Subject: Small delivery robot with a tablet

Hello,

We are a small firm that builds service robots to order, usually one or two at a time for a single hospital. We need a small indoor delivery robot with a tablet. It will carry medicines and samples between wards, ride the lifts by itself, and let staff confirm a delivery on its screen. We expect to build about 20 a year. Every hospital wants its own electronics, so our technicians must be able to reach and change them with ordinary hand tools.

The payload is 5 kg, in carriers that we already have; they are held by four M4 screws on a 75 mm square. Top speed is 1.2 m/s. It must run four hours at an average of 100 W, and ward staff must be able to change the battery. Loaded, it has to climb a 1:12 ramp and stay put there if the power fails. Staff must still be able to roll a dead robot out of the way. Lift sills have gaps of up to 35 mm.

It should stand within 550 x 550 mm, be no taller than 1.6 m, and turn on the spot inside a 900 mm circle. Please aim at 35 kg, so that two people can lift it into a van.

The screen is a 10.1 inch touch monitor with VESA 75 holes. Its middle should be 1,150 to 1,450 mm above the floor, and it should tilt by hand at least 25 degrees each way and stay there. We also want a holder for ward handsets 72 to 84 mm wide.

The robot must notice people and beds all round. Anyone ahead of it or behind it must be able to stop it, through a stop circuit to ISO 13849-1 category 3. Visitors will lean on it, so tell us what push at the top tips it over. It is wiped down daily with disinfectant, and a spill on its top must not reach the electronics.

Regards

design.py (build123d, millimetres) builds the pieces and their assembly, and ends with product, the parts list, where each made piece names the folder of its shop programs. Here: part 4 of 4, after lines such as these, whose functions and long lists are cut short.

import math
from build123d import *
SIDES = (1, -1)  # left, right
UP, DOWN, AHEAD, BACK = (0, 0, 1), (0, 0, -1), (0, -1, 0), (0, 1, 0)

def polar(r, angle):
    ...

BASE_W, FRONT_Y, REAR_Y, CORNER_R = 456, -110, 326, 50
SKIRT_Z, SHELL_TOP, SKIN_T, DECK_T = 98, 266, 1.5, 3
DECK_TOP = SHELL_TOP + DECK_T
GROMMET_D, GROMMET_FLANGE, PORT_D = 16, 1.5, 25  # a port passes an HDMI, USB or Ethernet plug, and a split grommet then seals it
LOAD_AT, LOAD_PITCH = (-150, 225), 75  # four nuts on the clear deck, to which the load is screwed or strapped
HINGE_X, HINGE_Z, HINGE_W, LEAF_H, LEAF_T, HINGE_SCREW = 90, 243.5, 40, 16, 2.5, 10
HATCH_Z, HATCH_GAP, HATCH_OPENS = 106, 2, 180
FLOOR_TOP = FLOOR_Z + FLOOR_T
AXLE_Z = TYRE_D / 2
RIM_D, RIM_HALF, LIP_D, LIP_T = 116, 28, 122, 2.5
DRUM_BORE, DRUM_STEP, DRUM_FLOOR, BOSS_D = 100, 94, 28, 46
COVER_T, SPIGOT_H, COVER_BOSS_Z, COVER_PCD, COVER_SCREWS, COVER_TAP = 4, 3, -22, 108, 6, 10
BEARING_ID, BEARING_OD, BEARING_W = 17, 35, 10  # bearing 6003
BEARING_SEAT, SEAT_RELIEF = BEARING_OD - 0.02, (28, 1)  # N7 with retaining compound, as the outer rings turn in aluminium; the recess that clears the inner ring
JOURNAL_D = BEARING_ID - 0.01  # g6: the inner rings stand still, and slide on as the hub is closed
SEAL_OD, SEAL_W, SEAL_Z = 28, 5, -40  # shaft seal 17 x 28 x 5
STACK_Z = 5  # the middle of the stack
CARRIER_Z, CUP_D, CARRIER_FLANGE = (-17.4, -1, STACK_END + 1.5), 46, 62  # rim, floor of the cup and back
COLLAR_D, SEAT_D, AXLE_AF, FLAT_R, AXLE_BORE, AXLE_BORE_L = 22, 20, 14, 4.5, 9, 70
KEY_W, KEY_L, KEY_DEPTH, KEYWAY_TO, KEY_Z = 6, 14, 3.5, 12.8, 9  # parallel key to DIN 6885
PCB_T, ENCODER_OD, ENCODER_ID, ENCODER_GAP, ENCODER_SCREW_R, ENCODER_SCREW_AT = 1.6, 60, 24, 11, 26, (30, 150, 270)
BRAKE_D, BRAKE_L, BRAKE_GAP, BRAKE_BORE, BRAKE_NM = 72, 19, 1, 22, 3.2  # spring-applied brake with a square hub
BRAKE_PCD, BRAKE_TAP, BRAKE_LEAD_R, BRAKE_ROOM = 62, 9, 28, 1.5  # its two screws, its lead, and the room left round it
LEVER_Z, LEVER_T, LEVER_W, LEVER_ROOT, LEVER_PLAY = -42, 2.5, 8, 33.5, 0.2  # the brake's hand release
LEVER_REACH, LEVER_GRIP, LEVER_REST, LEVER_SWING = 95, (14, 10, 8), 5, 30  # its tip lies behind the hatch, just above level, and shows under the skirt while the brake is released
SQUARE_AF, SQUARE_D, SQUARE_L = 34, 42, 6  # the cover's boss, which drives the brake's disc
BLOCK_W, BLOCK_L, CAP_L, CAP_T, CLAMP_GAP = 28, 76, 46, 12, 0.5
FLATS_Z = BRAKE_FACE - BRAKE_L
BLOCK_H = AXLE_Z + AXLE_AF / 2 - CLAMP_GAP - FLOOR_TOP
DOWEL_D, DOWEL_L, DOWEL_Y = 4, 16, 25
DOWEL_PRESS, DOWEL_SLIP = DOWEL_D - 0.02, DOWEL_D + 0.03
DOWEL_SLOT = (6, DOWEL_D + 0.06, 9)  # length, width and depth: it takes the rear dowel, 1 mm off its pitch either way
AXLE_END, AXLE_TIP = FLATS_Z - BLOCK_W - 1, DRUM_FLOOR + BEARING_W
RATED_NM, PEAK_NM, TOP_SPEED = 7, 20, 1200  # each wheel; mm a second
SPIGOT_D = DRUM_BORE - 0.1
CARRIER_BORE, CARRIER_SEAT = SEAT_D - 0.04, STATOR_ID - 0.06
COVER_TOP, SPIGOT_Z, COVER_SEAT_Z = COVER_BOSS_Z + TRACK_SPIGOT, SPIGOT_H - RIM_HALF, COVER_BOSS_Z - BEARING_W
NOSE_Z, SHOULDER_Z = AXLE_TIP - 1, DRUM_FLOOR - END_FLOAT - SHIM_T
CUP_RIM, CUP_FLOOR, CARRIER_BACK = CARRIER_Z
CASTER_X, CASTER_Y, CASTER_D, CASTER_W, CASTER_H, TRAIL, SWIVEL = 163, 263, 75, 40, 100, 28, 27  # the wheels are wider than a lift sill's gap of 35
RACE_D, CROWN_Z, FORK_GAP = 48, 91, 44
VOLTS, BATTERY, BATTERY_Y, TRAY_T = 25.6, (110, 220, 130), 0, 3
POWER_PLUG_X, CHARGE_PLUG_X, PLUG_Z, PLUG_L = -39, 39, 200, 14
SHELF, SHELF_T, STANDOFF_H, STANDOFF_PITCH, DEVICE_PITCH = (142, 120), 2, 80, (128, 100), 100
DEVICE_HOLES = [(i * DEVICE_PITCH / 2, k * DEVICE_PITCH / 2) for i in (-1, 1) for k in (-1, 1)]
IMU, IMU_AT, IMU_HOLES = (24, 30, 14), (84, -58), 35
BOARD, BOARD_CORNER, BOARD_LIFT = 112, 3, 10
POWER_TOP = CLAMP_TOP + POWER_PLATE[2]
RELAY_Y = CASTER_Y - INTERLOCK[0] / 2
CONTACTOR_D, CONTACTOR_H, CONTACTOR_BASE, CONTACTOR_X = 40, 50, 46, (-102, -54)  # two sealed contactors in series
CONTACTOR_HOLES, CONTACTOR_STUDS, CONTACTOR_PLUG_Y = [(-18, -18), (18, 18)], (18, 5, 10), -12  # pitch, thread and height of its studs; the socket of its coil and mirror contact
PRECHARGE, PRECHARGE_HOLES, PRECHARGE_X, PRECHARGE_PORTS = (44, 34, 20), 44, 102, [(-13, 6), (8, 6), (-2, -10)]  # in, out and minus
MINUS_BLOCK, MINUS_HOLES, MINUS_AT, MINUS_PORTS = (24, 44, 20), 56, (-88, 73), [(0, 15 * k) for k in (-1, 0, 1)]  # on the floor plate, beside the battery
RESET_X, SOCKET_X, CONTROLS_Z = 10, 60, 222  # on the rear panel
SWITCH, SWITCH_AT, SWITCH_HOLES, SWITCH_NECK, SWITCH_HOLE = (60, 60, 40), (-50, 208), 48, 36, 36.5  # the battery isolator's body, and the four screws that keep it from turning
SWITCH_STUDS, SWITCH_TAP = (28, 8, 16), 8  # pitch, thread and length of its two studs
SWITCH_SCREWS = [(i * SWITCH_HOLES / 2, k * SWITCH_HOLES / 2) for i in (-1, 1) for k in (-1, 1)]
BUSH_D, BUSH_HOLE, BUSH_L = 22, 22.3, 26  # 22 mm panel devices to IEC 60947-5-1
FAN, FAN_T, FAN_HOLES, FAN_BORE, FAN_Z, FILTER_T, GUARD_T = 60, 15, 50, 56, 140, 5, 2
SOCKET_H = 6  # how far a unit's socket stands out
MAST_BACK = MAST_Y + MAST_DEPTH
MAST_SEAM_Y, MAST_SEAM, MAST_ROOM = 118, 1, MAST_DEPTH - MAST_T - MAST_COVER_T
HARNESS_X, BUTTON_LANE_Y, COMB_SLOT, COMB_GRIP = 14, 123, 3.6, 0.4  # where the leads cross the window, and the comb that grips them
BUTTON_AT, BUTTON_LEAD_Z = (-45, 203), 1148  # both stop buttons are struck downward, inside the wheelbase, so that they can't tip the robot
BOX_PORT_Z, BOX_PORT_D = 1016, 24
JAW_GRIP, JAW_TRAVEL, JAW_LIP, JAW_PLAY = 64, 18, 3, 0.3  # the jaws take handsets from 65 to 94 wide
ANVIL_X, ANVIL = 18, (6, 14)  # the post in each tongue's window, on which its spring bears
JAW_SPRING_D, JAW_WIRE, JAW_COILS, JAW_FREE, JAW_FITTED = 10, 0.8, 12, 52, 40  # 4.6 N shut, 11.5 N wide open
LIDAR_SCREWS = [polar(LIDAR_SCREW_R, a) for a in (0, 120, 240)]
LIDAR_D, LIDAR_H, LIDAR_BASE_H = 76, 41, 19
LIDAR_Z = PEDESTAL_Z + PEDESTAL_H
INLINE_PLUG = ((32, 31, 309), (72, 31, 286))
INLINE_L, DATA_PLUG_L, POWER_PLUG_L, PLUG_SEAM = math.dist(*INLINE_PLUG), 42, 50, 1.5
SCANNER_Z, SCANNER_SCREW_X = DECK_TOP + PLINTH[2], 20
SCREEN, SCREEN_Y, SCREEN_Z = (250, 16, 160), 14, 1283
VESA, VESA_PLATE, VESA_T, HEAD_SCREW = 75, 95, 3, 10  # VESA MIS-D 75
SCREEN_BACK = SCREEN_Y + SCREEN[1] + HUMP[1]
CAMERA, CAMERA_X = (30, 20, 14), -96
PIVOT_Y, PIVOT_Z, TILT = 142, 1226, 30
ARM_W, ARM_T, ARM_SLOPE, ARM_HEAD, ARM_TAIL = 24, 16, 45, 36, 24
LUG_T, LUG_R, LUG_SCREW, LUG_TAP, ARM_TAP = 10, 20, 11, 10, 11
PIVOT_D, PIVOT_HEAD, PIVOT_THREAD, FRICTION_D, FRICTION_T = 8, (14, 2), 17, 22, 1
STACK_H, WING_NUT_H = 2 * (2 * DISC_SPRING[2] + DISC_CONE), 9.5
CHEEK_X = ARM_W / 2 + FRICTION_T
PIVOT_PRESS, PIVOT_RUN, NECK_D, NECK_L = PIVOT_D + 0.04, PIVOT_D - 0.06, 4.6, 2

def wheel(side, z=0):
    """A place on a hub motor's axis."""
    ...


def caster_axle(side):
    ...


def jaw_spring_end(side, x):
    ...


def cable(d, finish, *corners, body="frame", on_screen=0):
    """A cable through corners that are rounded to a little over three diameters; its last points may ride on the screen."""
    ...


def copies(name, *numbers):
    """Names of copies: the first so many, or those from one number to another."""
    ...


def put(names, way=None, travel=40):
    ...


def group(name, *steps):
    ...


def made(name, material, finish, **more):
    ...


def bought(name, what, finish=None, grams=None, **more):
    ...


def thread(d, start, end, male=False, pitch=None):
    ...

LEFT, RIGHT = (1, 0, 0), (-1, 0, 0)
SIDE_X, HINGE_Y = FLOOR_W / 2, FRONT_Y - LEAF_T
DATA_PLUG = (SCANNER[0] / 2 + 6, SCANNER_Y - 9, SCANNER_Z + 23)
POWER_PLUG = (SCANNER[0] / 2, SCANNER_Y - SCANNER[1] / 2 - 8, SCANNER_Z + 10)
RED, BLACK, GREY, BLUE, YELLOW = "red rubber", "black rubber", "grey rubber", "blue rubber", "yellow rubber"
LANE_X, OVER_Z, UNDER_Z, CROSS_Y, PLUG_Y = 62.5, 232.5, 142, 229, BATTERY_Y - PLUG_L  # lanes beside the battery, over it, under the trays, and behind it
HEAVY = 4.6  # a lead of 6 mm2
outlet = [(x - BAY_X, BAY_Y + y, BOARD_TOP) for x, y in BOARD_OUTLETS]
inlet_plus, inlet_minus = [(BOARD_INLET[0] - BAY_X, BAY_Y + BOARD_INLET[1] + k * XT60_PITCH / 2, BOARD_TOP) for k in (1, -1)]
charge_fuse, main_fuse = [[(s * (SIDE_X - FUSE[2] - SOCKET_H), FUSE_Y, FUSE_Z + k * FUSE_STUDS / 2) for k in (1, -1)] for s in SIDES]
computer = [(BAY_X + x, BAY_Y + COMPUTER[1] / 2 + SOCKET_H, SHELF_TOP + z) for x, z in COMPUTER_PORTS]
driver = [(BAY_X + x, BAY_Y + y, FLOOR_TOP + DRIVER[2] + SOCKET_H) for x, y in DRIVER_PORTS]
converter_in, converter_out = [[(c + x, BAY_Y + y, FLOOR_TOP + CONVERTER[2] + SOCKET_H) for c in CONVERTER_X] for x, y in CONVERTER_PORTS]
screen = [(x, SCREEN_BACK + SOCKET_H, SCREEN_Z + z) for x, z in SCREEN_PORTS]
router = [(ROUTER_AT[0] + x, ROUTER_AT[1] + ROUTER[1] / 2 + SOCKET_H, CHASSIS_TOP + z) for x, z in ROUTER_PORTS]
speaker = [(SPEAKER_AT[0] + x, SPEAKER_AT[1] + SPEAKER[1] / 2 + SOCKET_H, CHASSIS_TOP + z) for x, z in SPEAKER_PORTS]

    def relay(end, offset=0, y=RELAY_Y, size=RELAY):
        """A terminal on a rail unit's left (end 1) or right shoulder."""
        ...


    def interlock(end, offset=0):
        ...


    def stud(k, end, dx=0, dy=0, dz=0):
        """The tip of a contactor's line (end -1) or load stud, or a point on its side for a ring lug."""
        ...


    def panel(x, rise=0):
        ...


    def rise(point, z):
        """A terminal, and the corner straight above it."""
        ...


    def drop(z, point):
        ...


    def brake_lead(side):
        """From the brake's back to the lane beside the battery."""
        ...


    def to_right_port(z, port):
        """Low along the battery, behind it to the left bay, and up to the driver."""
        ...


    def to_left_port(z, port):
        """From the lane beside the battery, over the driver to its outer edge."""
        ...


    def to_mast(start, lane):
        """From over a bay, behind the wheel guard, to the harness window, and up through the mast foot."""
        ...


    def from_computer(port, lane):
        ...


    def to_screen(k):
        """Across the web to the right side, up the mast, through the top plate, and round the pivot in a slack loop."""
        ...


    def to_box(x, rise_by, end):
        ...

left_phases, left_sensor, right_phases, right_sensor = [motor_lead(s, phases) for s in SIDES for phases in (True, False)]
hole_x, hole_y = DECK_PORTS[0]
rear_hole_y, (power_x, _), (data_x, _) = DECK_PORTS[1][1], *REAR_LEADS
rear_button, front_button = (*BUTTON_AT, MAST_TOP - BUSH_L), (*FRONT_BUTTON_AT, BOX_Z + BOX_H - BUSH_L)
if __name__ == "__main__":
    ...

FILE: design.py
    minus = [(MINUS_AT[0] + x, MINUS_AT[1] + y, FLOOR_TOP + MINUS_BLOCK[2] + SOCKET_H) for x, y in MINUS_PORTS]
    switch_in, switch_out = [(SWITCH_AT[0], REAR_Y - SKIN_T - SWITCH[2] - SWITCH_STUDS[2], SWITCH_AT[1] + k * SWITCH_STUDS[0] / 2) for k in (1, -1)]
    switch_lug = (switch_out[0] - SWITCH_STUDS[1] / 2, switch_out[1] + SWITCH_STUDS[2] / 2, switch_out[2])
    coil = [(x, CASTER_Y + CONTACTOR_PLUG_Y, POWER_TOP + CONTACTOR_H + SOCKET_H) for x in CONTACTOR_X]
    precharge_in, precharge_out, precharge_minus = [(PRECHARGE_X + x, CASTER_Y + y, POWER_TOP + PRECHARGE[2] + SOCKET_H) for x, y in PRECHARGE_PORTS]
    lug_r, lug_z = CONTACTOR_STUDS[1] / 2, -CONTACTOR_STUDS[2] / 2
    plug_top, plug_end = INLINE_PLUG
    plug_way = (Vector(plug_top) - Vector(plug_end)).normalized()

    cables = [
        cable(HEAVY, RED, (POWER_PLUG_X, PLUG_Y, main_fuse[0][2]), (POWER_PLUG_X, *main_fuse[0][1:]), main_fuse[0]),  # battery plus, main fuse
        cable(HEAVY, RED, main_fuse[1], (-60, *main_fuse[1][1:]), (-60, 60, main_fuse[1][2]), (-60, 100, switch_in[2]), (-60, 230, switch_in[2]), (switch_in[0], 255, switch_in[2]), switch_in),  # main fuse, main switch
        cable(HEAVY, RED, switch_lug, (-75, *switch_lug[1:]), *drop(switch_lug[2], stud(0, -1))),  # main switch, contactor 1
        cable(HEAVY, RED, stud(0, 1, dx=lug_r, dz=lug_z), stud(1, -1, dx=-lug_r, dz=lug_z)),  # contactor 1, contactor 2
        cable(HEAVY, RED, stud(1, 1, dy=-lug_r, dz=lug_z), stud(1, 1, dy=CROSS_Y - CASTER_Y, dz=lug_z), (15, CROSS_Y, 169), (50, CROSS_Y, 158), (precharge_in[0], CROSS_Y, 158), *drop(158, precharge_in)),  # contactor 2, precharge unit
        cable(HEAVY, RED, *rise(precharge_out, 158), *drop(158, driver[1])),  # precharge unit, driver
        cable(2, BLACK, *rise(precharge_minus, 151), *drop(151, (driver[0][0] + 3, driver[0][1] + 3, driver[0][2]))),  # precharge unit's minus
        cable(HEAVY, RED, switch_out, (switch_out[0], 255, switch_out[2]), (-64, 228, 208), (-64, inlet_plus[1], 208), *drop(208, inlet_plus)),  # main switch, board
        cable(HEAVY, BLACK, (POWER_PLUG_X, PLUG_Y, 195), (POWER_PLUG_X, -29, 195), (-68.5, -29, 195), (-68.5, 10, 195), *drop(195, minus[0])),  # battery minus, block
        cable(HEAVY, BLACK, *rise(minus[1], 203), *drop(203, inlet_minus)),  # minus block, board
        cable(HEAVY, BLACK, *rise(minus[2], 143), (-61, 104, 143), (-61, CROSS_Y, 143), (driver[0][0], CROSS_Y, 143), *drop(143, driver[0])),  # minus block, driver
        cable(4, BLACK, panel(SOCKET_X + 3, 4), (SOCKET_X + 3, 287, CONTROLS_Z + 4), (77, 287, 198), (77, 240, 198), (67, 218, 206), (60, 190, 215), (60, 60, 215), (60, 10, charge_fuse[1][2]), (60, *charge_fuse[1][1:]), charge_fuse[1]),  # socket, charge fuse
        cable(4, BLACK, charge_fuse[0], (CHARGE_PLUG_X, *charge_fuse[0][1:]), (CHARGE_PLUG_X, PLUG_Y, charge_fuse[0][2])),  # charge fuse, battery
        *[cable(4, BLACK, *rise(outlet[k], 210), (outlet[k][0], y, 210), (converter_in[k][0], y, UNDER_Z), *drop(UNDER_Z, converter_in[k])) for k, y in enumerate((248, 243, 237))],  # board, converters
        cable(4, BLACK, *rise(converter_out[0], 133), (converter_out[0][0], CROSS_Y, 133), (75.5, CROSS_Y, 133), (75.5, 258, 133), (75.5, 258, 160), (computer[0][0], 258, computer[0][2]), computer[0]),  # 19 V, computer
        cable(4, BLACK, *rise(converter_out[1], UNDER_Z), (converter_out[1][0], 258, UNDER_Z), *to_mast((converter_out[1][0], 258), 1), *to_screen(2), on_screen=2),  # 12 V, screen
        cable(4, BLACK, *rise(converter_out[2], UNDER_Z), (converter_out[2][0], 240, UNDER_Z), *to_mast((converter_out[2][0], 240), 2), *to_box(-3, 3, speaker[0])),  # 5 V, speaker
        cable(4, BLACK, outlet[3], *to_mast(outlet[3], 0), *to_box(-3, -3, router[0])),  # board, router
        cable(4, BLACK, *rise(outlet[4], 222), (-78, outlet[4][1], 222), (-78, rear_hole_y, 251), (power_x, rear_hole_y, 251), (power_x, rear_hole_y, 285), (-45, 218, 283), (-45, *POWER_PLUG[1:]), (POWER_PLUG[0] - POWER_PLUG_L, *POWER_PLUG[1:])),  # board, rear scanner

        cable(3, BLACK, *rise(outlet[5], 205), (outlet[5][0], 280, 205), (-78, 290, 160), (-70, 317, 155), (-FAN / 2, 317, 155)),  # board, fan
        cable(3, BLACK, *rise(outlet[6], 215), (outlet[6][0], 235, 215), (-72, 235, 215), (-64, 235, 243), *drop(243, relay(-1, -8))),  # board, safety relay
        cable(4, YELLOW, *rise(interlock(-1), 250), (interlock(-1)[0], 240, 250), (-5, 222, 238.5), (0, 165, 238.5), (0, BUTTON_LANE_Y, 238.5), (0, BUTTON_LANE_Y, 520), (14, 126, 700), (14, 126, 1030),
              (3, 112, 1075), (3, 112, BUTTON_LEAD_Z), (3, MAST_BACK + 12, BUTTON_LEAD_Z), *drop(BUTTON_LEAD_Z, (rear_button[0] + 5, *rear_button[1:]))),  # charge interlock relay, rear stop button
        cable(4, YELLOW, *rise((rear_button[0] - 5, *rear_button[1:]), BUTTON_LEAD_Z), (-3, MAST_BACK + 10, BUTTON_LEAD_Z), (-3, 112, BUTTON_LEAD_Z), (0, 112, BOX_PORT_Z + 8), (0, 76, BOX_PORT_Z + 8),
              (-45, 76, 1003), *drop(1003, front_button)),  # rear stop button, front stop button
        cable(3, YELLOW, panel(RESET_X), (RESET_X, 288, CONTROLS_Z), (RESET_X, 288, 247), (relay(1)[0], 288, 247), *drop(247, relay(1, 7))),  # reset button, safety relay
        cable(2.5, YELLOW, panel(SOCKET_X - 4, -5), *drop(CONTROLS_Z - 5, interlock(1, 3))),  # socket's third pin, charge interlock relay's coil
        cable(4, YELLOW, *rise(interlock(1, -3), 222), (40, 272, 240), (40, 272, 256), *drop(256, relay(1))),  # charge interlock relay, safety relay: both stop channels and the coil's plus
        cable(3, YELLOW, *rise(relay(-1), 248), (-42, RELAY_Y, 248), (-42, 250, 186), *drop(186, coil[0])),  # safety relay, contactor 1: coil and mirror contact
        cable(3, YELLOW, *rise(relay(-1, 7), 243), (-38, RELAY_Y + 7, 243), (-35, 256, 181), *drop(181, coil[1])),  # safety relay, contactor 2: coil and mirror contact
        cable(3, YELLOW, *rise(relay(1, -7), 242), (60, 226, 242), (60, 226, 163), (60, driver[6][1], 163), *drop(163, driver[6])),  # safety relay, driver's stop input
        cable(3, BLACK, *brake_lead(1), (LANE_X, 60, 156), *to_left_port(156, driver[7])),  # left brake
        cable(4, BLACK, *left_phases, (LANE_X, 65, left_phases[-1][2]), (LANE_X, 100, 149), *to_left_port(149, driver[8])),  # left motor
        cable(2.5, GREY, *left_sensor, (LANE_X, 72, left_sensor[-1][2]), (LANE_X, 105, UNDER_Z), *to_left_port(UNDER_Z, driver[9])),  # left encoder
        cable(3, BLACK, *brake_lead(-1), (-LANE_X, 60, 109), *to_right_port(109, driver[2])),  # right brake
        cable(2.5, GREY, *right_sensor, *to_right_port(right_sensor[-1][2], driver[3])),  # right encoder
        cable(4, BLACK, *right_phases, *to_right_port(right_phases[-1][2], driver[4])),  # right motor
        cable(4, GREY, computer[4], (computer[4][0], 252, computer[4][2]), (driver[5][0], 252, UNDER_Z), *drop(UNDER_Z, driver[5])),  # CAN
        cable(4, GREY, computer[5], (computer[5][0], 251, computer[5][2]), (computer[5][0], 251, OVER_Z), (computer[5][0], 215, OVER_Z), (68, 195, OVER_Z), (68, 160, computer[5][2]), (68, 40, computer[5][2]), (IMU_AT[0], -15, 150), *drop(150, (*IMU_AT, FLOOR_TOP + IMU[2] + SOCKET_H))),  # inertial unit
        cable(4, BLACK, *from_computer(9, 0), *to_screen(1), on_screen=2),  # HDMI
        cable(4, BLACK, *from_computer(8, 1), *to_screen(0), on_screen=2),  # touch panel and camera
        cable(4, BLUE, *from_computer(7, 2), *to_box(3, -3, router[1])),  # Ethernet, router
        cable(4, GREY, *from_computer(6, 3), *to_box(3, 3, speaker[1])),  # USB, speaker
        cable(3, BLACK, computer[1], (computer[1][0], 270, computer[1][2]), (computer[1][0], 270, 215), (77, 270, 215), (77, 270, 251), (77, rear_hole_y, 251), (data_x, rear_hole_y, 251), (data_x, rear_hole_y, 283),
              (45, 232, 290), (55.5, 295, 300), (55.5, 328, DATA_PLUG[2]), (DATA_PLUG[0], 328, DATA_PLUG[2]), (DATA_PLUG[0], DATA_PLUG[1] + DATA_PLUG_L, DATA_PLUG[2])),  # Ethernet, rear scanner
        cable(4, BLACK, computer[2], (computer[2][0], 262, computer[2][2]), (computer[2][0], 262, 215), (77, 262, 215), (77, 262, 245), (77, 154, 245), (hole_x, 154, 245), (hole_x, hole_y, 245), (hole_x, hole_y, 285),
              (-88, hole_y, 285), (-84, 50, 284), (-54, -14, 291), (-30, -39, 293), (0, -45, 294), (34, -38, 293), (82, -8, 288), tuple(Vector(plug_end) - plug_way * 24), plug_end),  # USB, front scanner's plug
        cable(3, BLACK, plug_top, tuple(Vector(plug_top) + plug_way * 5 + Vector(0, 2, 0)), (20, 52, 319), (0, 53, LIDAR_Z + 6), (0, LIDAR_D / 2 + 4, LIDAR_Z + 6)),  # front scanner's own lead
        cable(3, BLACK, (CAMERA_X, SCREEN_Y + 4 + CAMERA[1], 1370), (CAMERA_X, 58, 1370), (screen[3][0], 58, screen[3][2]), screen[3], body="screen"),  # camera
    ]

    def motor_steps(k, out):
        """One hub motor, built aside; out points along its axle, away from the robot."""
        inward = tuple(-v for v in out)
        outer, inner = [[f"Bearing inner ring-{n}", f"Bearing outer ring-{n}"] for n in (2 * k - 1, 2 * k)]
        return [
            group(f"stator {k}", put(f"Axle-{k}"), put([f"Key-{k}", f"Slot bush-{k}"], BACK, 20), put(f"Lead seal-{k}", inward, 20), put(f"Stator carrier-{k}", out, 60), put([f"Motor stator-{k}", f"Stator winding-{k}"], inward, 110),
                  put(f"Encoder board-{k}", inward, 70), put(copies("Encoder screw", 3 * k - 2, 3 * k), inward, 70), put(f"Bearing shim-{k}", out, 20)),
            group(f"cover {k}", put(f"Hub cover-{k}"), put(inner, out, 20), put(f"Shaft seal-{k}", inward, 20), put(f"Encoder ring-{k}", out, 20)),
            group(f"motor {k}", put(f"Hub drum-{k}"), put(outer, inward, 75), put(f"Motor rotor-{k}", inward, 55), put(f"Tyre-{k}", inward, 70),
                  put(f"@stator {k}", inward, 80), put(f"@cover {k}", inward, 65), put(copies("Cover screw, thread lock", 6 * k - 5, 6 * k), inward, 65), put([f"Brake body-{k}", f"Brake disc-{k}", f"Brake lever-{k}"], inward, 55)),
        ]

    def frame_side(k, out):
        """A long rail with its two posts, their gussets and their shell brackets."""
        inward = tuple(-v for v in out)
        front_nuts, rear_nuts = [copies("Slot nut M5", 4 * n + 5, 4 * n + 8) for n in (k, k + 2)]
        return [
            group(f"front bracket {k}", put(f"Shell bracket-{k}"), put(copies("Bracket nut", 2 * k - 1, 2 * k), BACK)),
            group(f"rear bracket {k}", put(f"Shell bracket-{k + 2}"), put(copies("Bracket nut", 2 * k + 3, 2 * k + 4) + copies("Bracket nut", 2 * k + 7, 2 * k + 8), AHEAD)),
            group(f"frame side {k}", put(f"Long rail-{k}"), put([f"Slot nut M5-{2 * k + 3}", *copies("Slot nut M4", 2 * k + 5, 2 * k + 6), *front_nuts[:2]], AHEAD, 170), put([f"Slot nut M5-{2 * k + 4}", *rear_nuts[:2]], BACK, 140),
                  put([f"Post-{k}", f"Post-{k + 2}"], out), put([f"Slot nut M5-{k}", f"Slot nut M5-{k + 2}"], DOWN, 75), put(front_nuts[2:] + rear_nuts[2:], DOWN, 150),
                  put([f"Corner gusset-{k}", f"Corner gusset-{k + 2}"], inward), put(copies("Gusset screw", 4 * k - 3, 4 * k) + copies("Gusset screw", 4 * k + 5, 4 * k + 8), inward),
                  put(f"@front bracket {k}", out, 70), put(f"@rear bracket {k}", out, 70), put([f"Bracket screw-{k}", f"Bracket screw-{k + 2}"], out, 70)),
        ]

    def guard_steps(k, guard, fuse, out):
        inward = tuple(-v for v in out)
        return group(f"guard {k}", put(guard), put(copies("Guard nut", 2 * k - 1, 2 * k), out), put(fuse, inward), put(copies("Fuse screw", 2 * k - 1, 2 * k), inward))

    def caster_parts(k):
        return [f"Caster {part}-{k}" for part in ("plate", "fork", "axle", "hub", "tread")]

    def wheel_parts(k):
        return [f"{part}-{k}" for part in ("Hub drum", "Hub cover", "Motor rotor", "Tyre", "Shaft seal", "Encoder ring", "Brake disc")] + copies("Bearing outer ring", 2 * k - 1, 2 * k) + copies("Cover screw, thread lock", 6 * k - 5, 6 * k)

    def pressed(sheet, nuts):
        return [[nut, sheet, "press"] for nut in nuts]

    SHEET, PLATE, EXTRUSION, STEEL = "aluminium 5052-H32", "aluminium 6061-T6", "aluminium 6063-T6", "mild steel S235"
    WHITE, BARE, ANODISED, DARK = "white paint", "aluminium", "black anodised", "black plastic"
    MOTOR = "frameless outer-rotor brushless motor 100 x 40 with thermistor, 24 V 100 W, 7 N m rated, 20 N m peak"
    BRAKE = f"spring-applied brake {BRAKE_D} x {BRAKE_L}, {BRAKE_NM} N m, 24 V 10 W, for a {SQUARE_AF} mm square hub, with hand release lever and release switch"
    CASTER, HINGE = "swivel plate caster 75 x 40, polyurethane, 60 kg", "friction torque hinge 40 x 32, 0.3 N m"
    REAR_SCANNER, MONITOR = "laser scanner 270 degrees, 60 x 60 x 86, 9 to 28 V 4 W", "touch monitor 10.1 inch, 12 V 8 W, VESA 75"
    BUSH = [thread(BUSH_D, (0, 0, 0), (0, 0, -12), True, 1)]
    # The screws of the frame, the running gear and the stand that have no lock nut go in with medium thread lock.
    SCREWS = {
        "ISO7380 M3x8": ("Lid screw", "Front scanner screw"),
        "ISO7380 M4x6": ("Board screw", "Shell screw", "Header screw", "Panel screw", "Device screw", "Guard screw", "Fuse screw", "Power unit screw"),
        "ISO7380 M4x8": ("Unit screw", "Standoff screw", "Computer screw", "Switch screw", "Screen screw", "Guard foot screw", "Load screw"),
        "ISO7380 M4x10": ("Box screw", "Cradle screw", "Power plate screw", "Mounting rail screw"), "ISO7380 M4x30": ("Fan screw",),
        "ISO7380 M5x8": ("Bracket screw", "Mast screw", "Gusset screw"), "ISO7380 M5x35": ("Rail screw",), "ISO7380 M6x12": ("Mast bolt, thread lock",), "ISO7380 M6x16": ("Counterweight screw, thread lock",),
        "ISO10642 M3x6": ("Hinge screw",), "ISO10642 M4x8": ("Deck screw",), "ISO10642 M4x10": ("Tray screw", "Pedestal screw"),
        "ISO10642 M4x12": ("Cover screw, thread lock", "Arm screw", "Toe screw"), "ISO10642 M4x16": ("Stand screw", "Lug screw"),
        "ISO10642 M4x20": ("Scanner bracket screw", "Rear scanner screw"), "ISO10642 M5x12": ("Crossmember screw",), "ISO10642 M5x20": ("Post screw",),
        "ISO4762 M2.5x6": ("Encoder screw",), "ISO4762 M4x35": ("Brake screw, thread lock",), "ISO4762 M6x16": ("Caster screw",), "ISO4762 M6x65": ("Leaf screw, thread lock",), "ISO4762 M6x35": ("Clamp screw",),
        "ISO10511 M4": ("Fan nut", "Toe nut"), "ISO10511 M6": ("Caster nut",),
        "CLINCH M3": ("Hinge nut", "Lid nut"), "CLINCH M4": ("Bracket nut", "Shell nut", "Deck nut", "Box nut", "Stand nut", "Guard nut"), "INSERT M4x8": ("Insert",),
        "ISO2338 4x16": ("Block dowel", "Counterweight dowel"), "BEARING 6003": ("Bearing inner ring", "Bearing outer ring"),
    }
    BRIGHT = ("Deck screw", "Toe screw", "Mast bolt, thread lock", "Scanner bracket screw", "Hinge screw", "Shell screw", "Panel screw", "Lid screw", "Load screw", "Switch screw")
    NAMES = ("left", "right")

    product = {
        "name": "Hospital delivery robot with tablet",
        "yearly": 20,
        "pieces": {
            **made("Floor plate", PLATE, BARE), **made("Post", EXTRUSION, BARE), **made("Long rail", EXTRUSION, BARE), **made("Cross rail", EXTRUSION, BARE),
            **made("Shell bracket", SHEET, BARE), **made("Mast crossmember", STEEL, "grey paint"), **made("Mast foot", STEEL, "grey paint"), **made("Foot dam", STEEL, "grey paint"),
            **made("Axle block", PLATE, BARE), **made("Axle cap", PLATE, BARE), **made("Axle", "alloy steel 42CrMo4", "blackened steel"),
            **made("Stator carrier", PLATE, BARE), **made("Hub drum", PLATE, BARE), **made("Hub cover", PLATE, BARE), **made("Encoder board", "FR4", "green plastic"),
            **made("Caster leaf spring", "spring steel", "zinc steel"), **made("Leaf seat", PLATE, BARE), **made("Leaf clamp", STEEL, "zinc steel"), **made("Counterweight", STEEL, "zinc steel"),
            **made("Corner gusset", SHEET, BARE), **made("Left wheel guard", SHEET, BARE), **made("Right wheel guard", SHEET, BARE),
            **made("Cradle jaw", "PA12", "white plastic"), **made("Jaw spring", "stainless steel 304", "stainless steel"),
            **made("Battery tray", SHEET, BARE), **made("Battery retainer", SHEET, BARE), **made("Battery cushion", "foam", "dark grey foam"),
            **made("Electronics tray", SHEET, BARE), **made("Power plate", STEEL, "zinc steel"), **made("Distribution board", "FR4", "green plastic"),
            **made("Side shell", SHEET, WHITE), **made("Deck", SHEET, WHITE), **made("Header", SHEET, WHITE), **made("Hatch", SHEET, WHITE), **made("Rear panel", SHEET, WHITE),
            **made("Mast channel", SHEET, WHITE), **made("Mast cover", SHEET, WHITE), **made("Box", SHEET, WHITE), **made("Device bracket", SHEET, BARE),
            **made("Box lid", "ABS", "white plastic"), **made("Lid gasket", "rubber", BLACK), **made("Button seal", "rubber", BLACK), **made("Cradle", "PA12", "white plastic"), **made("Scanner pedestal", "PA12", "white plastic"), **made("Scanner bracket", PLATE, WHITE),
            **made("Stand foot", PLATE, ANODISED), **made("Stand lug", PLATE, ANODISED), **made("Screen arm", PLATE, ANODISED), **made("Screen plate", PLATE, ANODISED),
            **made("Pivot pin", "stainless steel 303", "stainless steel"), **made("Friction washer", "acetal (POM)", DARK), **made("Stand cheek", PLATE, ANODISED), **made("Harness comb", "rubber", BLACK),

            **bought("Motor stator", MOTOR, "steel", 670, material="electrical steel M270-35A"), **bought("Stator winding", MOTOR, "copper", 360, material="copper"),
            **bought("Motor rotor", MOTOR, "zinc steel", 480, material="steel"), **bought("Tyre", "solid rubber tyre 204 x 68 for a 116 rim", BLACK, 1300, material="rubber"),
            **bought("Shaft seal", "radial shaft seal 17 x 28 x 5", BLACK, 4, material="rubber NBR"), **bought("Key", "parallel key DIN 6885 A 6 x 6 x 14", "steel", 4, material="steel C45"),
            **bought("Bearing shim", "precision shim ring 17 x 22 x 1, picked from a set in steps of 0.05", "steel", 1, material="steel"),
            **bought("Brake body", BRAKE, "blackened steel", 375, material="steel", threads=[thread(4, (0, k * BRAKE_PCD / 2, FLATS_Z), (0, k * BRAKE_PCD / 2, FLATS_Z + BRAKE_TAP)) for k in (-1, 1)]),
            **bought("Brake disc", BRAKE, "#4a3f35 plastic", 25), **bought("Brake lever", BRAKE, "red paint", 18, material="steel"),
            **bought("Encoder ring", "two-track encoder magnet ring 38 x 46 x 1.2, 62 and 30 poles", "dark grey plastic", 3, material="ferrite"),
            **bought("Caster plate", CASTER, "blackened steel", 130), **bought("Caster fork", CASTER, "blackened steel", 170), **bought("Caster axle", CASTER, "zinc steel", 34),
            **bought("Caster hub", CASTER, "light grey plastic", 70), **bought("Caster tread", CASTER, "#6b1410 rubber", 80),
            **bought("Fixed hinge leaf", HINGE, WHITE, 12), **bought("Moving hinge leaf", HINGE, WHITE, 11),
            **bought("Battery", "lithium iron phosphate battery 25.6 V 20 Ah with 50 A protection board (BMS), thermistor and carrying strap", "#23324a plastic", 5000),
            **bought("Motor driver", "two-channel brushless servo motor driver 20 to 36 V, 20 A peak a channel, two 24 V brake outputs, CAN, stop input", "#30343a paint", 450),
            **bought("Converter 19 V", "DC converter 24 V to 19 V 3.4 A", BARE, 120), **bought("Converter 12 V", "DC converter 24 V to 12 V 3 A", BARE, 110),
            **bought("Converter 5 V", "DC converter 24 V to 5 V 3 A", BARE, 100), **bought("Inertial unit", "inertial measurement unit, USB, 5 V 0.3 W", "orange paint", 20),
            **bought("Computer", "mini computer 19 V 28 W with heat sink", "#30343a paint", 750, threads=[thread(4, (x, y, 0), (x, y, 8)) for x, y in DEVICE_HOLES]),
            **bought("Mounting rail", "top-hat mounting rail 35 x 7.5 to EN 60715, 58 long", "zinc steel", 20, material="steel"),
            **bought("Main fuse", "covered fuse holder with MIDI fuse 32 V 50 A", DARK, 45), **bought("Charge fuse", "covered fuse holder with blade fuse 32 V 7.5 A", DARK, 30),
            **bought("Contactor", "sealed DC contactor 100 A with mirror contact, coil 24 V 6 W with suppressor", DARK, 190), **bought("Minus terminal block", "covered bus bar, three M5 studs, 100 A", DARK, 60),
            **bought("Precharge unit", "DC precharge unit 12 to 48 V 60 A, 10 ohm with two-way MOSFET bypass", BARE, 60),
            **bought("Safety relay", "two-channel safety relay 22.5 mm with delayed outputs and monitored reset, 24 V 2 W", "yellow plastic", 235),
            **bought("Charge interlock relay", "rail relay 14 mm, two changeover contacts 6 A, coil 24 V 0.5 W with suppressor", "grey plastic", 70),
            **bought("Main switch", "rotary battery isolator switch 48 V 100 A, two M8 studs, four-hole fixing 48 x 48", "red plastic", 200, threads=[thread(4, (x, y, 0), (x, y, -SWITCH_TAP)) for x, y in SWITCH_SCREWS]),
            **bought("Reset button", "push button 22 mm, 24 V 1 A", "blue plastic", 20, threads=BUSH),
            **bought("Charge socket", "three-pole charge socket 22 mm, 30 V 10 A", DARK, 25, threads=BUSH),
            **bought("Emergency stop button", "latching emergency stop button 22 mm with a closed back and two plugs, two channels, 24 V 2 A", "red plastic", 40, threads=BUSH),
            **bought("Panel nut", "panel nut M22 x 1", "zinc steel", 6, threads=[thread(BUSH_D, (0, 0, 0), (0, 0, 4), pitch=1)]),
            **bought("Fan", "fan 60 x 15, 24 V 1.5 W", DARK, 35), **bought("Fan filter", "fan guard 60 with filter mat", DARK, 12), **bought("Fan guard", "fan guard 60", DARK, 6),
            **bought("Router", "wireless router 9 to 30 V 5 W", DARK, 150), **bought("Speaker", "USB speaker with amplifier, 5 V 5 W", DARK, 110),
            **bought("Front scanner", "laser scanner 360 degrees, 76 x 41, 5 V 2.5 W", DARK, 190, threads=[thread(3, (x, y, 0), (x, y, 7)) for x, y in LIDAR_SCREWS]),
            **bought("Inline plug", "in-line USB plug and socket", DARK, 10),
            **bought("Rear scanner", REAR_SCANNER, "light grey paint", 180, threads=[thread(4, (s * SCANNER_SCREW_X, 0, 0), (s * SCANNER_SCREW_X, 0, 10)) for s in SIDES]),
            **bought("Rear scanner window", REAR_SCANNER, DARK, 50), **bought("Data plug", REAR_SCANNER, DARK, 10), **bought("Power plug", REAR_SCANNER, DARK, 15),
            **bought("Screen", MONITOR, DARK, 480, threads=[thread(4, (i * VESA / 2, SCREEN_BACK - SCREEN_Y, k * VESA / 2), (i * VESA / 2, SCREEN_BACK - SCREEN_Y - 8, k * VESA / 2)) for i in (-1, 1) for k in (-1, 1)]),
            **bought("Screen glass", MONITOR, "#747ca8 plastic", 140), **bought("Camera", "clip-on USB camera 5 V 0.5 W", DARK, 15),
            **bought("Slot bush", "oval rubber cable bush 9 x 15", BLACK, 1, material="rubber"),
            **{name: piece for grommet_name, leads in (("Front deck grommet", "one lead"), ("Rear deck grommet", "two leads"), ("Top grommet", "three leads"))
               for name, piece in bought(grommet_name, f"split sealing grommet for a {PORT_D} mm hole and {leads}", BLACK, 3, material="rubber").items()},
            **bought("Lead seal", "two-hole rubber sealing insert for a 9 mm bore", BLACK, 1, material="rubber NBR"), **bought("Cover grommet", f"rubber grommet for a {GROMMET_D} mm hole", BLACK, 1, material="rubber"),
            **bought("End clamp", "screw end clamp for a 35 mm top-hat rail", "grey plastic", 9),
            **bought("Stop pin", "hardened dowel pin ISO 8734 4 x 14", "steel", 1, material="bearing steel 100Cr6"),
            **bought("Disc spring", "disc spring DIN 2093 A 12.5 x 6.2 x 0.7, free height 1", "blackened steel", 0.5, material="spring steel"),
            **bought("Wing nut", "self-locking wing nut M6 with nylon insert", "zinc steel", 9, material="steel", threads=[thread(6, (0, 0, 0), (0, 0, WING_NUT_H))]),
            **bought("Foot sealant", "neutral-cure sanitary silicone sealant", "white rubber", 5, material="silicone"),
            **bought("Box grommet", f"rubber grommet for a {BOX_PORT_D} mm hole", BLACK, 1, material="rubber"),
            **{name: piece for d in (4, 5) for name, piece in bought(f"Slot nut M{d}", f"slot nut M{d} for a 6 mm slot", "zinc steel", 3, material="steel", threads=[thread(d, (0, 0, -0.8), (0, 0, -5.2))]).items()},
            **bought("Tray standoff", "hexagon standoff M4 x 80, male and female", "zinc steel", 25, material="steel", threads=[thread(4, (0, 0, 0), (0, 0, -7), True), thread(4, (0, 0, STANDOFF_H), (0, 0, STANDOFF_H - 10))]),
            **bought("Board spacer", "hexagon spacer M4 x 10, tapped through", "zinc steel", 2, material="steel", threads=[thread(4, (0, 0, 0), (0, 0, BOARD_LIFT))]),
            **bought("Mast spacer", "hexagon spacer M5 x 35, tapped through", "zinc steel", 10, material="steel", threads=[thread(5, (0, 0, 0), (0, 0, MAST_ROOM))]),
            **bought("Thumb screw", "knurled thumb screw DIN 464 M4 x 12", "zinc steel", 9, material="steel", threads=[thread(4, (0, 0, 0), (0, 0, -12), True)]),
            **{name: {"bought": size, **({"finish": "zinc steel"} if name in BRIGHT else {})} for size, names in SCREWS.items() for name in names},
        },
        "bodies": {
            "frame": ["Floor plate-1"],
            **{f"{side} wheel": wheel_parts(k) for k, side in enumerate(NAMES, 1)},
            **{f"{side} caster fork": caster_parts(k)[1:3] for k, side in enumerate(NAMES, 1)},
            **{f"{side} caster wheel": caster_parts(k)[3:] for k, side in enumerate(NAMES, 1)},
            "screen": ["Screen arm-1", "Screen plate-1", "Screen-1", "Screen glass-1", "Camera-1", *copies("Arm screw", 2), *copies("Screen screw", 4)],
            "hatch": ["Hatch-1", *copies("Moving hinge leaf", 2), *copies("Hinge screw", 5, 8), *copies("Hinge nut", 5, 8)],
            **{f"{side} jaw": [f"Cradle jaw-{k}"] for k, side in enumerate(NAMES, 1)},
            **{f"{side} brake lever": [f"Brake lever-{k}"] for k, side in enumerate(NAMES, 1)},
        },
        "joins": [
            ["Mast foot-1", "Mast crossmember-1", "weld"],  # a 4 mm fillet round the outside
            *[["Foot dam-1", other, "weld"] for other in ("Mast foot-1", "Mast crossmember-1")],  # one unbroken 2 mm seal weld
            *[["Foot sealant-1", other, "glue"] for other in ("Deck-1", "Mast crossmember-1")],
            ["Mast channel-1", "Deck-1", "glue"],  # its front foot is bedded on a film of the same sealant, round the access holes and the bolts
            *pressed("Floor plate-1", copies("Block dowel", 4) + copies("Counterweight dowel", 2)),
            *[join for k in (1, 2) for join in (
                [f"Stator carrier-{k}", f"Axle-{k}", "press"], [f"Motor stator-{k}", f"Stator carrier-{k}", "glue"], [f"Motor rotor-{k}", f"Hub drum-{k}", "glue"],
                [f"Tyre-{k}", f"Hub drum-{k}", "glue"], [f"Encoder ring-{k}", f"Hub cover-{k}", "glue"], [f"Shaft seal-{k}", f"Hub cover-{k}", "press"],
                *pressed(f"Axle-{k}", [f"Slot bush-{k}", f"Lead seal-{k}"]),
                [f"Bearing outer ring-{2 * k - 1}", f"Hub drum-{k}", "press"], [f"Bearing outer ring-{2 * k}", f"Hub cover-{k}", "press"],
                *pressed(f"Side shell-{k}", copies("Shell nut", 2 * k - 1, 2 * k)), *pressed(f"Shell bracket-{k + 2}", copies("Bracket nut", 2 * k + 7, 2 * k + 8)))],
            *[join for k in (1, 2, 3, 4) for join in pressed(f"Shell bracket-{k}", copies("Bracket nut", 2 * k - 1, 2 * k))],
            *pressed("Deck-1", copies("Deck nut", 4) + ["Front deck grommet-1", "Rear deck grommet-1"]), *pressed("Header-1", copies("Hinge nut", 4)), *pressed("Hatch-1", copies("Hinge nut", 5, 8)),
            *pressed("Mast crossmember-1", ["Harness comb-1"]), *pressed("Mast cover-1", ["Cover grommet-1"]),
            *pressed("Left wheel guard-1", copies("Guard nut", 2)), *pressed("Right wheel guard-1", copies("Guard nut", 3, 4)),
            *pressed("Device bracket-1", copies("Box nut", 8) + copies("Lid nut", 5, 6)), *pressed("Box-1", copies("Lid nut", 4)), *pressed("Mast channel-1", copies("Stand nut", 4) + ["Box grommet-1", "Top grommet-1"]),
            *pressed("Cradle-1", copies("Insert", 2)), *pressed("Scanner pedestal-1", copies("Insert", 3, 5)), *pressed("Stand lug-1", ["Pivot pin-1", "Stop pin-1"]),
            *[[unit, "Mounting rail-1", "snap"] for unit in ("Safety relay-1", "Charge interlock relay-1", *copies("End clamp", 2))],
            ["Battery cushion-1", "Battery retainer-1", "glue"], ["Lid gasket-1", "Box lid-1", "glue"], *[["Button seal-1", other, "press"] for other in ("Emergency stop button-2", "Box lid-1")], ["Camera-1", "Screen-1", "clamp"],
        ],
        "joints": [
            *[{"name": f"{side} wheel", "type": "hinge", "on": "frame", "moves": f"{side} wheel", "at": list(wheel(s).position), "axis": LEFT} for s, side in zip(SIDES, NAMES)],
            *[{"name": f"{side} swivel", "type": "hinge", "on": "frame", "moves": f"{side} caster fork", "at": [s * CASTER_X, CASTER_Y, CROWN_Z], "axis": UP} for s, side in zip(SIDES, NAMES)],
            *[{"name": f"{side} caster wheel", "type": "hinge", "on": f"{side} caster fork", "moves": f"{side} caster wheel", "at": list(caster_axle(s).position), "axis": [*polar(1, SWIVEL), 0]} for s, side in zip(SIDES, NAMES)],
            {"name": "screen tilt", "type": "hinge", "on": "frame", "moves": "screen", "at": [0, PIVOT_Y, PIVOT_Z], "axis": LEFT, "range": [-TILT, TILT], "holds_by": ["Friction washer-1", "Screen arm-1"]},
            {"name": "hatch", "type": "hinge", "on": "frame", "moves": "hatch", "at": [0, HINGE_Y, HINGE_Z], "axis": RIGHT, "range": [0, HATCH_OPENS], "holds_by": ["Fixed hinge leaf-1", "Moving hinge leaf-1"]},
            *[{"name": f"{side} jaw", "type": "slide", "on": "frame", "moves": f"{side} jaw", "at": jaw_spring_end(s, ANVIL_X), "axis": [s, 0, 0], "range": [0, JAW_TRAVEL]} for s, side in zip(SIDES, NAMES)],
            *[{"name": f"{side} brake release", "type": "hinge", "on": "frame", "moves": f"{side} brake lever", "at": list(wheel(s, LEVER_Z).position), "axis": LEFT, "range": [0, LEVER_SWING],
               "holds_by": [f"Brake body-{k}", f"Brake lever-{k}"]} for k, (s, side) in enumerate(zip(SIDES, NAMES), 1)],
        ],
        "stops": [
            *[{"joint": "screen tilt", "at": end, "between": ["Screen arm-1", "Stop pin-1"]} for end in (-TILT, TILT)],
            {"joint": "hatch", "at": 0, "between": ["Hatch-1", "Shell bracket-1"]}, {"joint": "hatch", "at": HATCH_OPENS, "between": ["Moving hinge leaf-1", "Fixed hinge leaf-1"]},
            *[{"joint": f"{side} jaw", "at": end, "between": [f"Cradle jaw-{k}", "Cradle-1"]} for k, side in enumerate(NAMES, 1) for end in (0, JAW_TRAVEL)],
            *[{"joint": f"{side} brake release", "at": end, "between": [f"Brake lever-{k}", f"Brake body-{k}"]} for k, side in enumerate(NAMES, 1) for end in (0, LEVER_SWING)],
        ],
        "springs": [{"copy": f"Jaw spring-{k}", "from": ["frame", jaw_spring_end(s, ANVIL_X)], "to": [f"{side} jaw", jaw_spring_end(s, ANVIL_X - JAW_FITTED)]} for k, (s, side) in enumerate(zip(SIDES, NAMES), 1)],
        "drives": [{"joint": f"{side} wheel", "by": [f"Motor stator-{k}", f"Motor rotor-{k}"], "rated": RATED_NM, "peak": PEAK_NM, "speed": round(math.degrees(TOP_SPEED / AXLE_Z)), "brake": True} for k, side in enumerate(NAMES, 1)],
        "tools": [{"on": "Deck-1", "at": [*LOAD_AT, DECK_TOP], "payload_kg": 5}],
        "rolls": {"along": AHEAD, "wheels": [[f"{side} {kind}", f"{part}-{k}"] for kind, part in (("wheel", "Tyre"), ("caster wheel", "Caster tread")) for k, side in enumerate(NAMES, 1)]},
        "cables": cables,
        "order": [
            put("Floor plate-1"), put(copies("Block dowel", 4), UP), put(copies("Counterweight dowel", 2), DOWN),
            put("Counterweight-1", DOWN), put(copies("Counterweight screw, thread lock", 2), UP), put(copies("Axle block", 2), UP),
            *motor_steps(1, LEFT), *motor_steps(2, RIGHT), put("@motor 1", UP, 240), put("@motor 2", UP, 240), put(copies("Axle cap", 2), UP, 130), put(copies("Clamp screw", 8), DOWN, 100),
            put(copies("Brake screw, thread lock", 2), RIGHT), put(copies("Brake screw, thread lock", 3, 4), LEFT),
            put(["Motor driver-1", "Converter 19 V-1", "Converter 12 V-1", "Converter 5 V-1", "Inertial unit-1", "Minus terminal block-1"], UP, 150), put(copies("Unit screw", 14), UP, 150), put("Battery tray-1", UP, 150), put(copies("Tray screw", 6), UP, 150),
            guard_steps(1, "Left wheel guard-1", "Charge fuse-1", LEFT), guard_steps(2, "Right wheel guard-1", "Main fuse-1", RIGHT), put("@guard 1", UP, 150), put("@guard 2", UP, 150), put(copies("Guard foot screw", 2), UP, 180),
            group("casters", put("Caster leaf spring-1"), put(caster_parts(1), DOWN), put(caster_parts(2), DOWN), put(copies("Caster screw", 8), UP),
                  *[{"put": copies("Caster nut", k, k + 1), "path": [[0, 0, -12], [way * 70, 0, 0], [0, 0, -100]]} for k, way in ((1, -1), (3, 1), (5, -1), (7, 1))]),
            put("Leaf seat-1", UP, 180), put("@casters", UP, 270), put("Leaf clamp-1", UP, 170), put(copies("Leaf screw, thread lock", 4), DOWN, 110),
            group("switchgear", put("Power plate-1"), put([*copies("Contactor", 2), "Precharge unit-1"], UP), put(copies("Power unit screw", 6), UP, 70)),
            put("@switchgear", UP, 160), put(["Mounting rail-1", *copies("Power plate screw", 2)], UP, 160), put(copies("Mounting rail screw", 2), UP, 160),
            put("Safety relay-1", UP, 160), put("Charge interlock relay-1", UP, 160), put(copies("End clamp", 2), UP, 160),
            put(copies("Tray standoff", 8), UP, 150),
            group("computer", put("Electronics tray-1"), put("Computer-1", UP), put(copies("Computer screw", 4), DOWN)),
            group("board", put("Electronics tray-2"), put(copies("Board spacer", 4), UP), put(copies("Board screw", 4), DOWN), put("Distribution board-1", UP), put(copies("Board screw", 5, 8), UP)),
            put("@computer", UP, 100), put("@board", UP, 100), put(copies("Standoff screw", 8), UP, 100),
            *frame_side(1, LEFT), *frame_side(2, RIGHT),
            group("front rail", put("Cross rail-1"), put(["Slot nut M4-1", "Slot nut M4-3"], LEFT, 60), put(["Slot nut M4-2", "Slot nut M4-4"], RIGHT, 60)),
            group("rear rail", put("Cross rail-2"), put("Slot nut M4-5", LEFT), put("Slot nut M4-6", RIGHT)),
            group("mast foot", put("Mast crossmember-1"), put("Mast foot-1", UP), put("Foot dam-1", AHEAD)),
            group("header", put("Header-1"), put(copies("Hinge nut", 4), BACK)),
            group("frame", put("@frame side 1"), put("@front rail", RIGHT), put("@rear rail", RIGHT), put("@frame side 2", RIGHT), put(["Rail screw-1", "Rail screw-3"], LEFT, 90), put(["Rail screw-2", "Rail screw-4"], RIGHT, 90),
                  put("@mast foot", UP), put(copies("Crossmember screw", 4), UP, 220), put("@header", AHEAD), put(copies("Header screw", 2), DOWN, 170)),
            put("@frame", UP, 180), put(copies("Post screw", 4), DOWN, 110), put(copies("Guard screw", 2), LEFT, 130), put(copies("Guard screw", 3, 4), RIGHT, 130),
            group("rear panel", put("Rear panel-1"), put("Main switch-1", AHEAD), put(["Reset button-1", "Charge socket-1", *copies("Switch screw", 4)], BACK),
                  put(copies("Panel nut", 2), AHEAD, 60), put("Fan-1", AHEAD, 60), put("Fan guard-1", AHEAD), put("Fan filter-1", BACK),
                  put(copies("Fan screw", 4), BACK), put(copies("Fan nut", 4), AHEAD)),
            put("@rear panel", BACK, 70), put(copies("Panel screw", 4), BACK),
            *[group(f"side shell {k}", put(f"Side shell-{k}"), put(copies("Shell nut", 2 * k - 1, 2 * k), DOWN, 180)) for k in (1, 2)],
            put("@side shell 1", LEFT, 100), put("@side shell 2", RIGHT, 100), put(copies("Shell screw", 4), AHEAD), put(copies("Shell screw", 5, 8), BACK),
            group("deck", put("Deck-1"), put(copies("Deck nut", 4), DOWN)), put("@deck", UP, 220), put(copies("Deck screw", 6) + copies("Load screw", 4), UP, 220), {"put": ["Foot sealant-1"], "in_place": "poured"},
            group("rear scanner", put("Scanner bracket-1"), put(["Rear scanner-1", "Rear scanner window-1", "Data plug-1", "Power plug-1"], UP), put(copies("Rear scanner screw", 2), DOWN)),
            put("@rear scanner", UP, 220), put(copies("Scanner bracket screw", 2), UP, 220), put(["Front deck grommet-1", "Rear deck grommet-1"], UP, 220),
            group("front scanner", put("Scanner pedestal-1"), put(copies("Insert", 3, 5), DOWN), put("Front scanner-1", UP), put(copies("Front scanner screw", 3), DOWN, 60)),
            group("cradle", put("Cradle-1"), put(copies("Insert", 2) + copies("Cradle jaw", 2), BACK), put(copies("Jaw spring", 2), BACK)),
            group("devices", put("Device bracket-1"), put(copies("Box nut", 4), AHEAD, 140), put(copies("Box nut", 5, 8), DOWN),
                  {"put": copies("Lid nut", 5, 6), "path": [[0, 0, -10], [0, -40, 0], [0, 0, 40]]}, put("Button seal-1", UP), put("Emergency stop button-2", UP), {"put": ["Panel nut-4"], "path": [[0, 0, -30], [0, -120, 0]]},
                  put(["Router-1", "Speaker-1"], AHEAD, 100), put(copies("Device screw", 4), UP, 60)),
            group("box", put("Box-1"), *[{"put": copies("Lid nut", k, k + 1), "path": [[0, 0, -10], [way * 40, 0, 0], [0, 0, 40]]} for k, way in ((1, -1), (3, 1))], put("@devices", UP, 70)),
            group("stand", put("Stand lug-1"), put(["Pivot pin-1", "Stop pin-1"], RIGHT, 60), put("Stand foot-1", DOWN), put(copies("Lug screw", 2), DOWN)),
            group("mast", put("Mast channel-1"), put(copies("Stand nut", 4), DOWN, 930), put("@front scanner", AHEAD, 90), put(copies("Pedestal screw", 3), DOWN),
                  put("@cradle", AHEAD, 150), put("@box", AHEAD, 150), put(copies("Cradle screw", 2) + copies("Box screw", 4) + ["Box grommet-1"] + copies("Mast spacer", 8), BACK, 150),
                  put(copies("Mast screw", 8), AHEAD, 170), put(["Top grommet-1", "Emergency stop button-1"], UP), put("Panel nut-3", DOWN, 930), put("@stand", UP), put(copies("Stand screw", 4), UP, 80)),
            {"put": ["@mast"], "path": [[0, 0, 10], [0, -350, 0]]}, put(copies("Toe screw", 2) + copies("Mast bolt, thread lock", 2), UP, 100), {"put": copies("Toe nut", 2), "path": [[0, 0, -60], [0, -120, 0]]},
            group("mast cover", put("Mast cover-1"), put("Cover grommet-1", BACK, 80)),
            {"put": ["@mast cover"], "path": [[0, 20, 0], [200, 0, 0]]},
            put(copies("Mast screw", 9, 20), BACK, 100), put(copies("Mast bolt, thread lock", 3, 4), UP, 100),
            group("lid", put("Box lid-1"), put("Lid gasket-1", DOWN)), put("@lid", UP, 40), put(copies("Lid screw", 6), UP, 60),
            group("screen", put("Screen arm-1"), put("Screen plate-1", AHEAD), put(copies("Arm screw", 2), AHEAD), put(["Screen-1", "Screen glass-1"], AHEAD), put(copies("Screen screw", 4), BACK, 130), put("Camera-1", UP)),
            put("Friction washer-1", LEFT, 60), put("@screen", LEFT, 60), *[put(part, LEFT, 120) for part in ("Friction washer-2", "Stand cheek-1", *copies("Disc spring", 4), "Wing nut-1")],
            put("Inline plug-1", LEFT, 200), {"put": ["Harness comb-1"], "path": [[0, 0, -40], [0, -260, 0]]},
            put("Battery-1", AHEAD, 330),
            group("retainer", put("Battery retainer-1"), put("Battery cushion-1", BACK)), put("@retainer", AHEAD, 130),
            {"put": copies("Thumb screw", 2), "path": [[0, 0, 20], [0, -100, 0]]},
            group("hatch", put("Hatch-1"), put(copies("Hinge nut", 5, 8), BACK), put(["Fixed hinge leaf-1", "Moving hinge leaf-1"], AHEAD), put(["Fixed hinge leaf-2", "Moving hinge leaf-2"], AHEAD), put(copies("Hinge screw", 5, 8), AHEAD)),
            put("@hatch", AHEAD), put(copies("Hinge screw", 4), AHEAD),
        ],
        "show": [
            {"move": {"left swivel": -SWIVEL, "right swivel": -SWIVEL, "roll": 100}, "seconds": 0.8},
            {"move": {"roll": 800}, "seconds": 1.8},
            {"move": {"screen tilt": -25, "left jaw": JAW_TRAVEL, "right jaw": JAW_TRAVEL}, "seconds": 1},
            {"move": {"screen tilt": 15, "left jaw": 0, "right jaw": 0}, "seconds": 1},
            {"move": {"screen tilt": 0, "left swivel": 180 - SWIVEL, "right swivel": 180 - SWIVEL, "roll": 700}, "seconds": 0.8},
            {"move": {"roll": 0}, "seconds": 1.6},
        ],

        "tolerances": {
            "Hub drum": {"general": "ISO 2768-mK", "datums": [[COVER_PCD / 2, 10, -RIM_HALF], [DRUM_BORE / 2, 0, 0]], "features": [
                {"at": [DRUM_BORE / 2, 0, 0], "size": "H7"}, {"at": [BEARING_SEAT / 2, 0, DRUM_FLOOR + BEARING_W / 2], "size": "JS6", "position": 0.03, "ra": 0.8},
                {"at": [BEARING_SEAT / 2 - 1, 0, AXLE_TIP], "place": 0.05}]},
            "Hub cover": {"general": "ISO 2768-mK", "datums": [[COVER_PCD / 2, 10, -RIM_HALF], [SPIGOT_D / 2, 0, 1 - RIM_HALF]], "features": [
                {"at": [SPIGOT_D / 2, 0, 1 - RIM_HALF], "size": "h7"}, {"at": [BEARING_SEAT / 2, 0, COVER_BOSS_Z - BEARING_W / 2], "size": "JS6", "position": 0.03, "ra": 0.8},
                {"at": [SEAL_OD / 2, 0, SEAL_Z + SEAL_W / 2], "size": "H8"}, {"at": [BEARING_SEAT / 2 - 1, 0, COVER_SEAT_Z], "place": 0.05}, {"at": [BOSS_D / 2 - 1, 0, COVER_BOSS_Z], "place": 0.05}]},
            "Axle": {"general": "ISO 2768-mK", "datums": [[COLLAR_D / 2 - 1, 0, COVER_BOSS_Z], [JOURNAL_D / 2, 0, COVER_BOSS_Z - BEARING_W / 2]], "features": [
                *[{"at": [JOURNAL_D / 2, 0, z], "size": "js6", "ra": 0.4} for z in (COVER_BOSS_Z - BEARING_W / 2, DRUM_FLOOR + BEARING_W / 2)], {"at": [SEAT_D / 2, 0, KEY_Z], "size": "js6"},
                {"at": [(SEAT_D + COLLAR_D) / 4, 0, CUP_FLOOR], "place": 0.05}, {"at": [(JOURNAL_D + SEAT_D) / 4, 0, SHOULDER_Z], "place": 0.05}]},
            "Stator carrier": {"general": "ISO 2768-mK", "datums": [[CUP_D / 2 - 1, 0, CUP_FLOOR], [CARRIER_BORE / 2, 0, KEY_Z]], "features": [
                {"at": [CARRIER_BORE / 2, 0, KEY_Z], "size": "JS7"}, {"at": [CARRIER_SEAT / 2, 0, STACK_Z], "size": "h8", "position": 0.05}, {"at": [ENCODER_SCREW_R, 0, CUP_RIM], "place": 0.05}]},
            "Pivot pin": {"general": "ISO 2768-mK", "datums": [[PIVOT_HEAD[0] / 2 - 1, 0, 0], [PIVOT_PRESS / 2, 0, LUG_T / 2]], "features": [
                {"at": [PIVOT_PRESS / 2, 0, LUG_T / 2], "size": "h7"}, {"at": [PIVOT_RUN / 2, 0, LUG_T + CHEEK_X], "size": "h8"}]},
            **{name: {"general": "ISO 2768-mK", "datums": [[PIVOT_D, PIVOT_D / 2, z], [PIVOT_D / 2, 0, z / 2]], "features": [{"at": [PIVOT_D / 2, 0, z / 2], "size": "H7"}]} for name, z in (("Stand lug", LUG_T), ("Screen arm", ARM_W))},
            "Axle block": {"general": "ISO 2768-mK", "datums": [[BLOCK_W / 4, 0, 0], [DOWEL_SLIP / 2, -DOWEL_Y, BLOCK_H / 2]], "features": [
                {"at": [DOWEL_SLIP / 2, -DOWEL_Y, BLOCK_H / 2], "size": "H7"}, *[{"at": [s * DOWEL_SLOT[1] / 2, DOWEL_Y, DOWEL_SLOT[2] / 2], "place": 0.02} for s in SIDES]]},
        },
        "carries": [{"on": ["Deck-1"], "newtons": 50}],
        "spec": {"grams": 35000, "volts": VOLTS, "watts": 100, "run_hours": 4, "mates": [["Screen plate-1", "VESA 75"]]},
    }
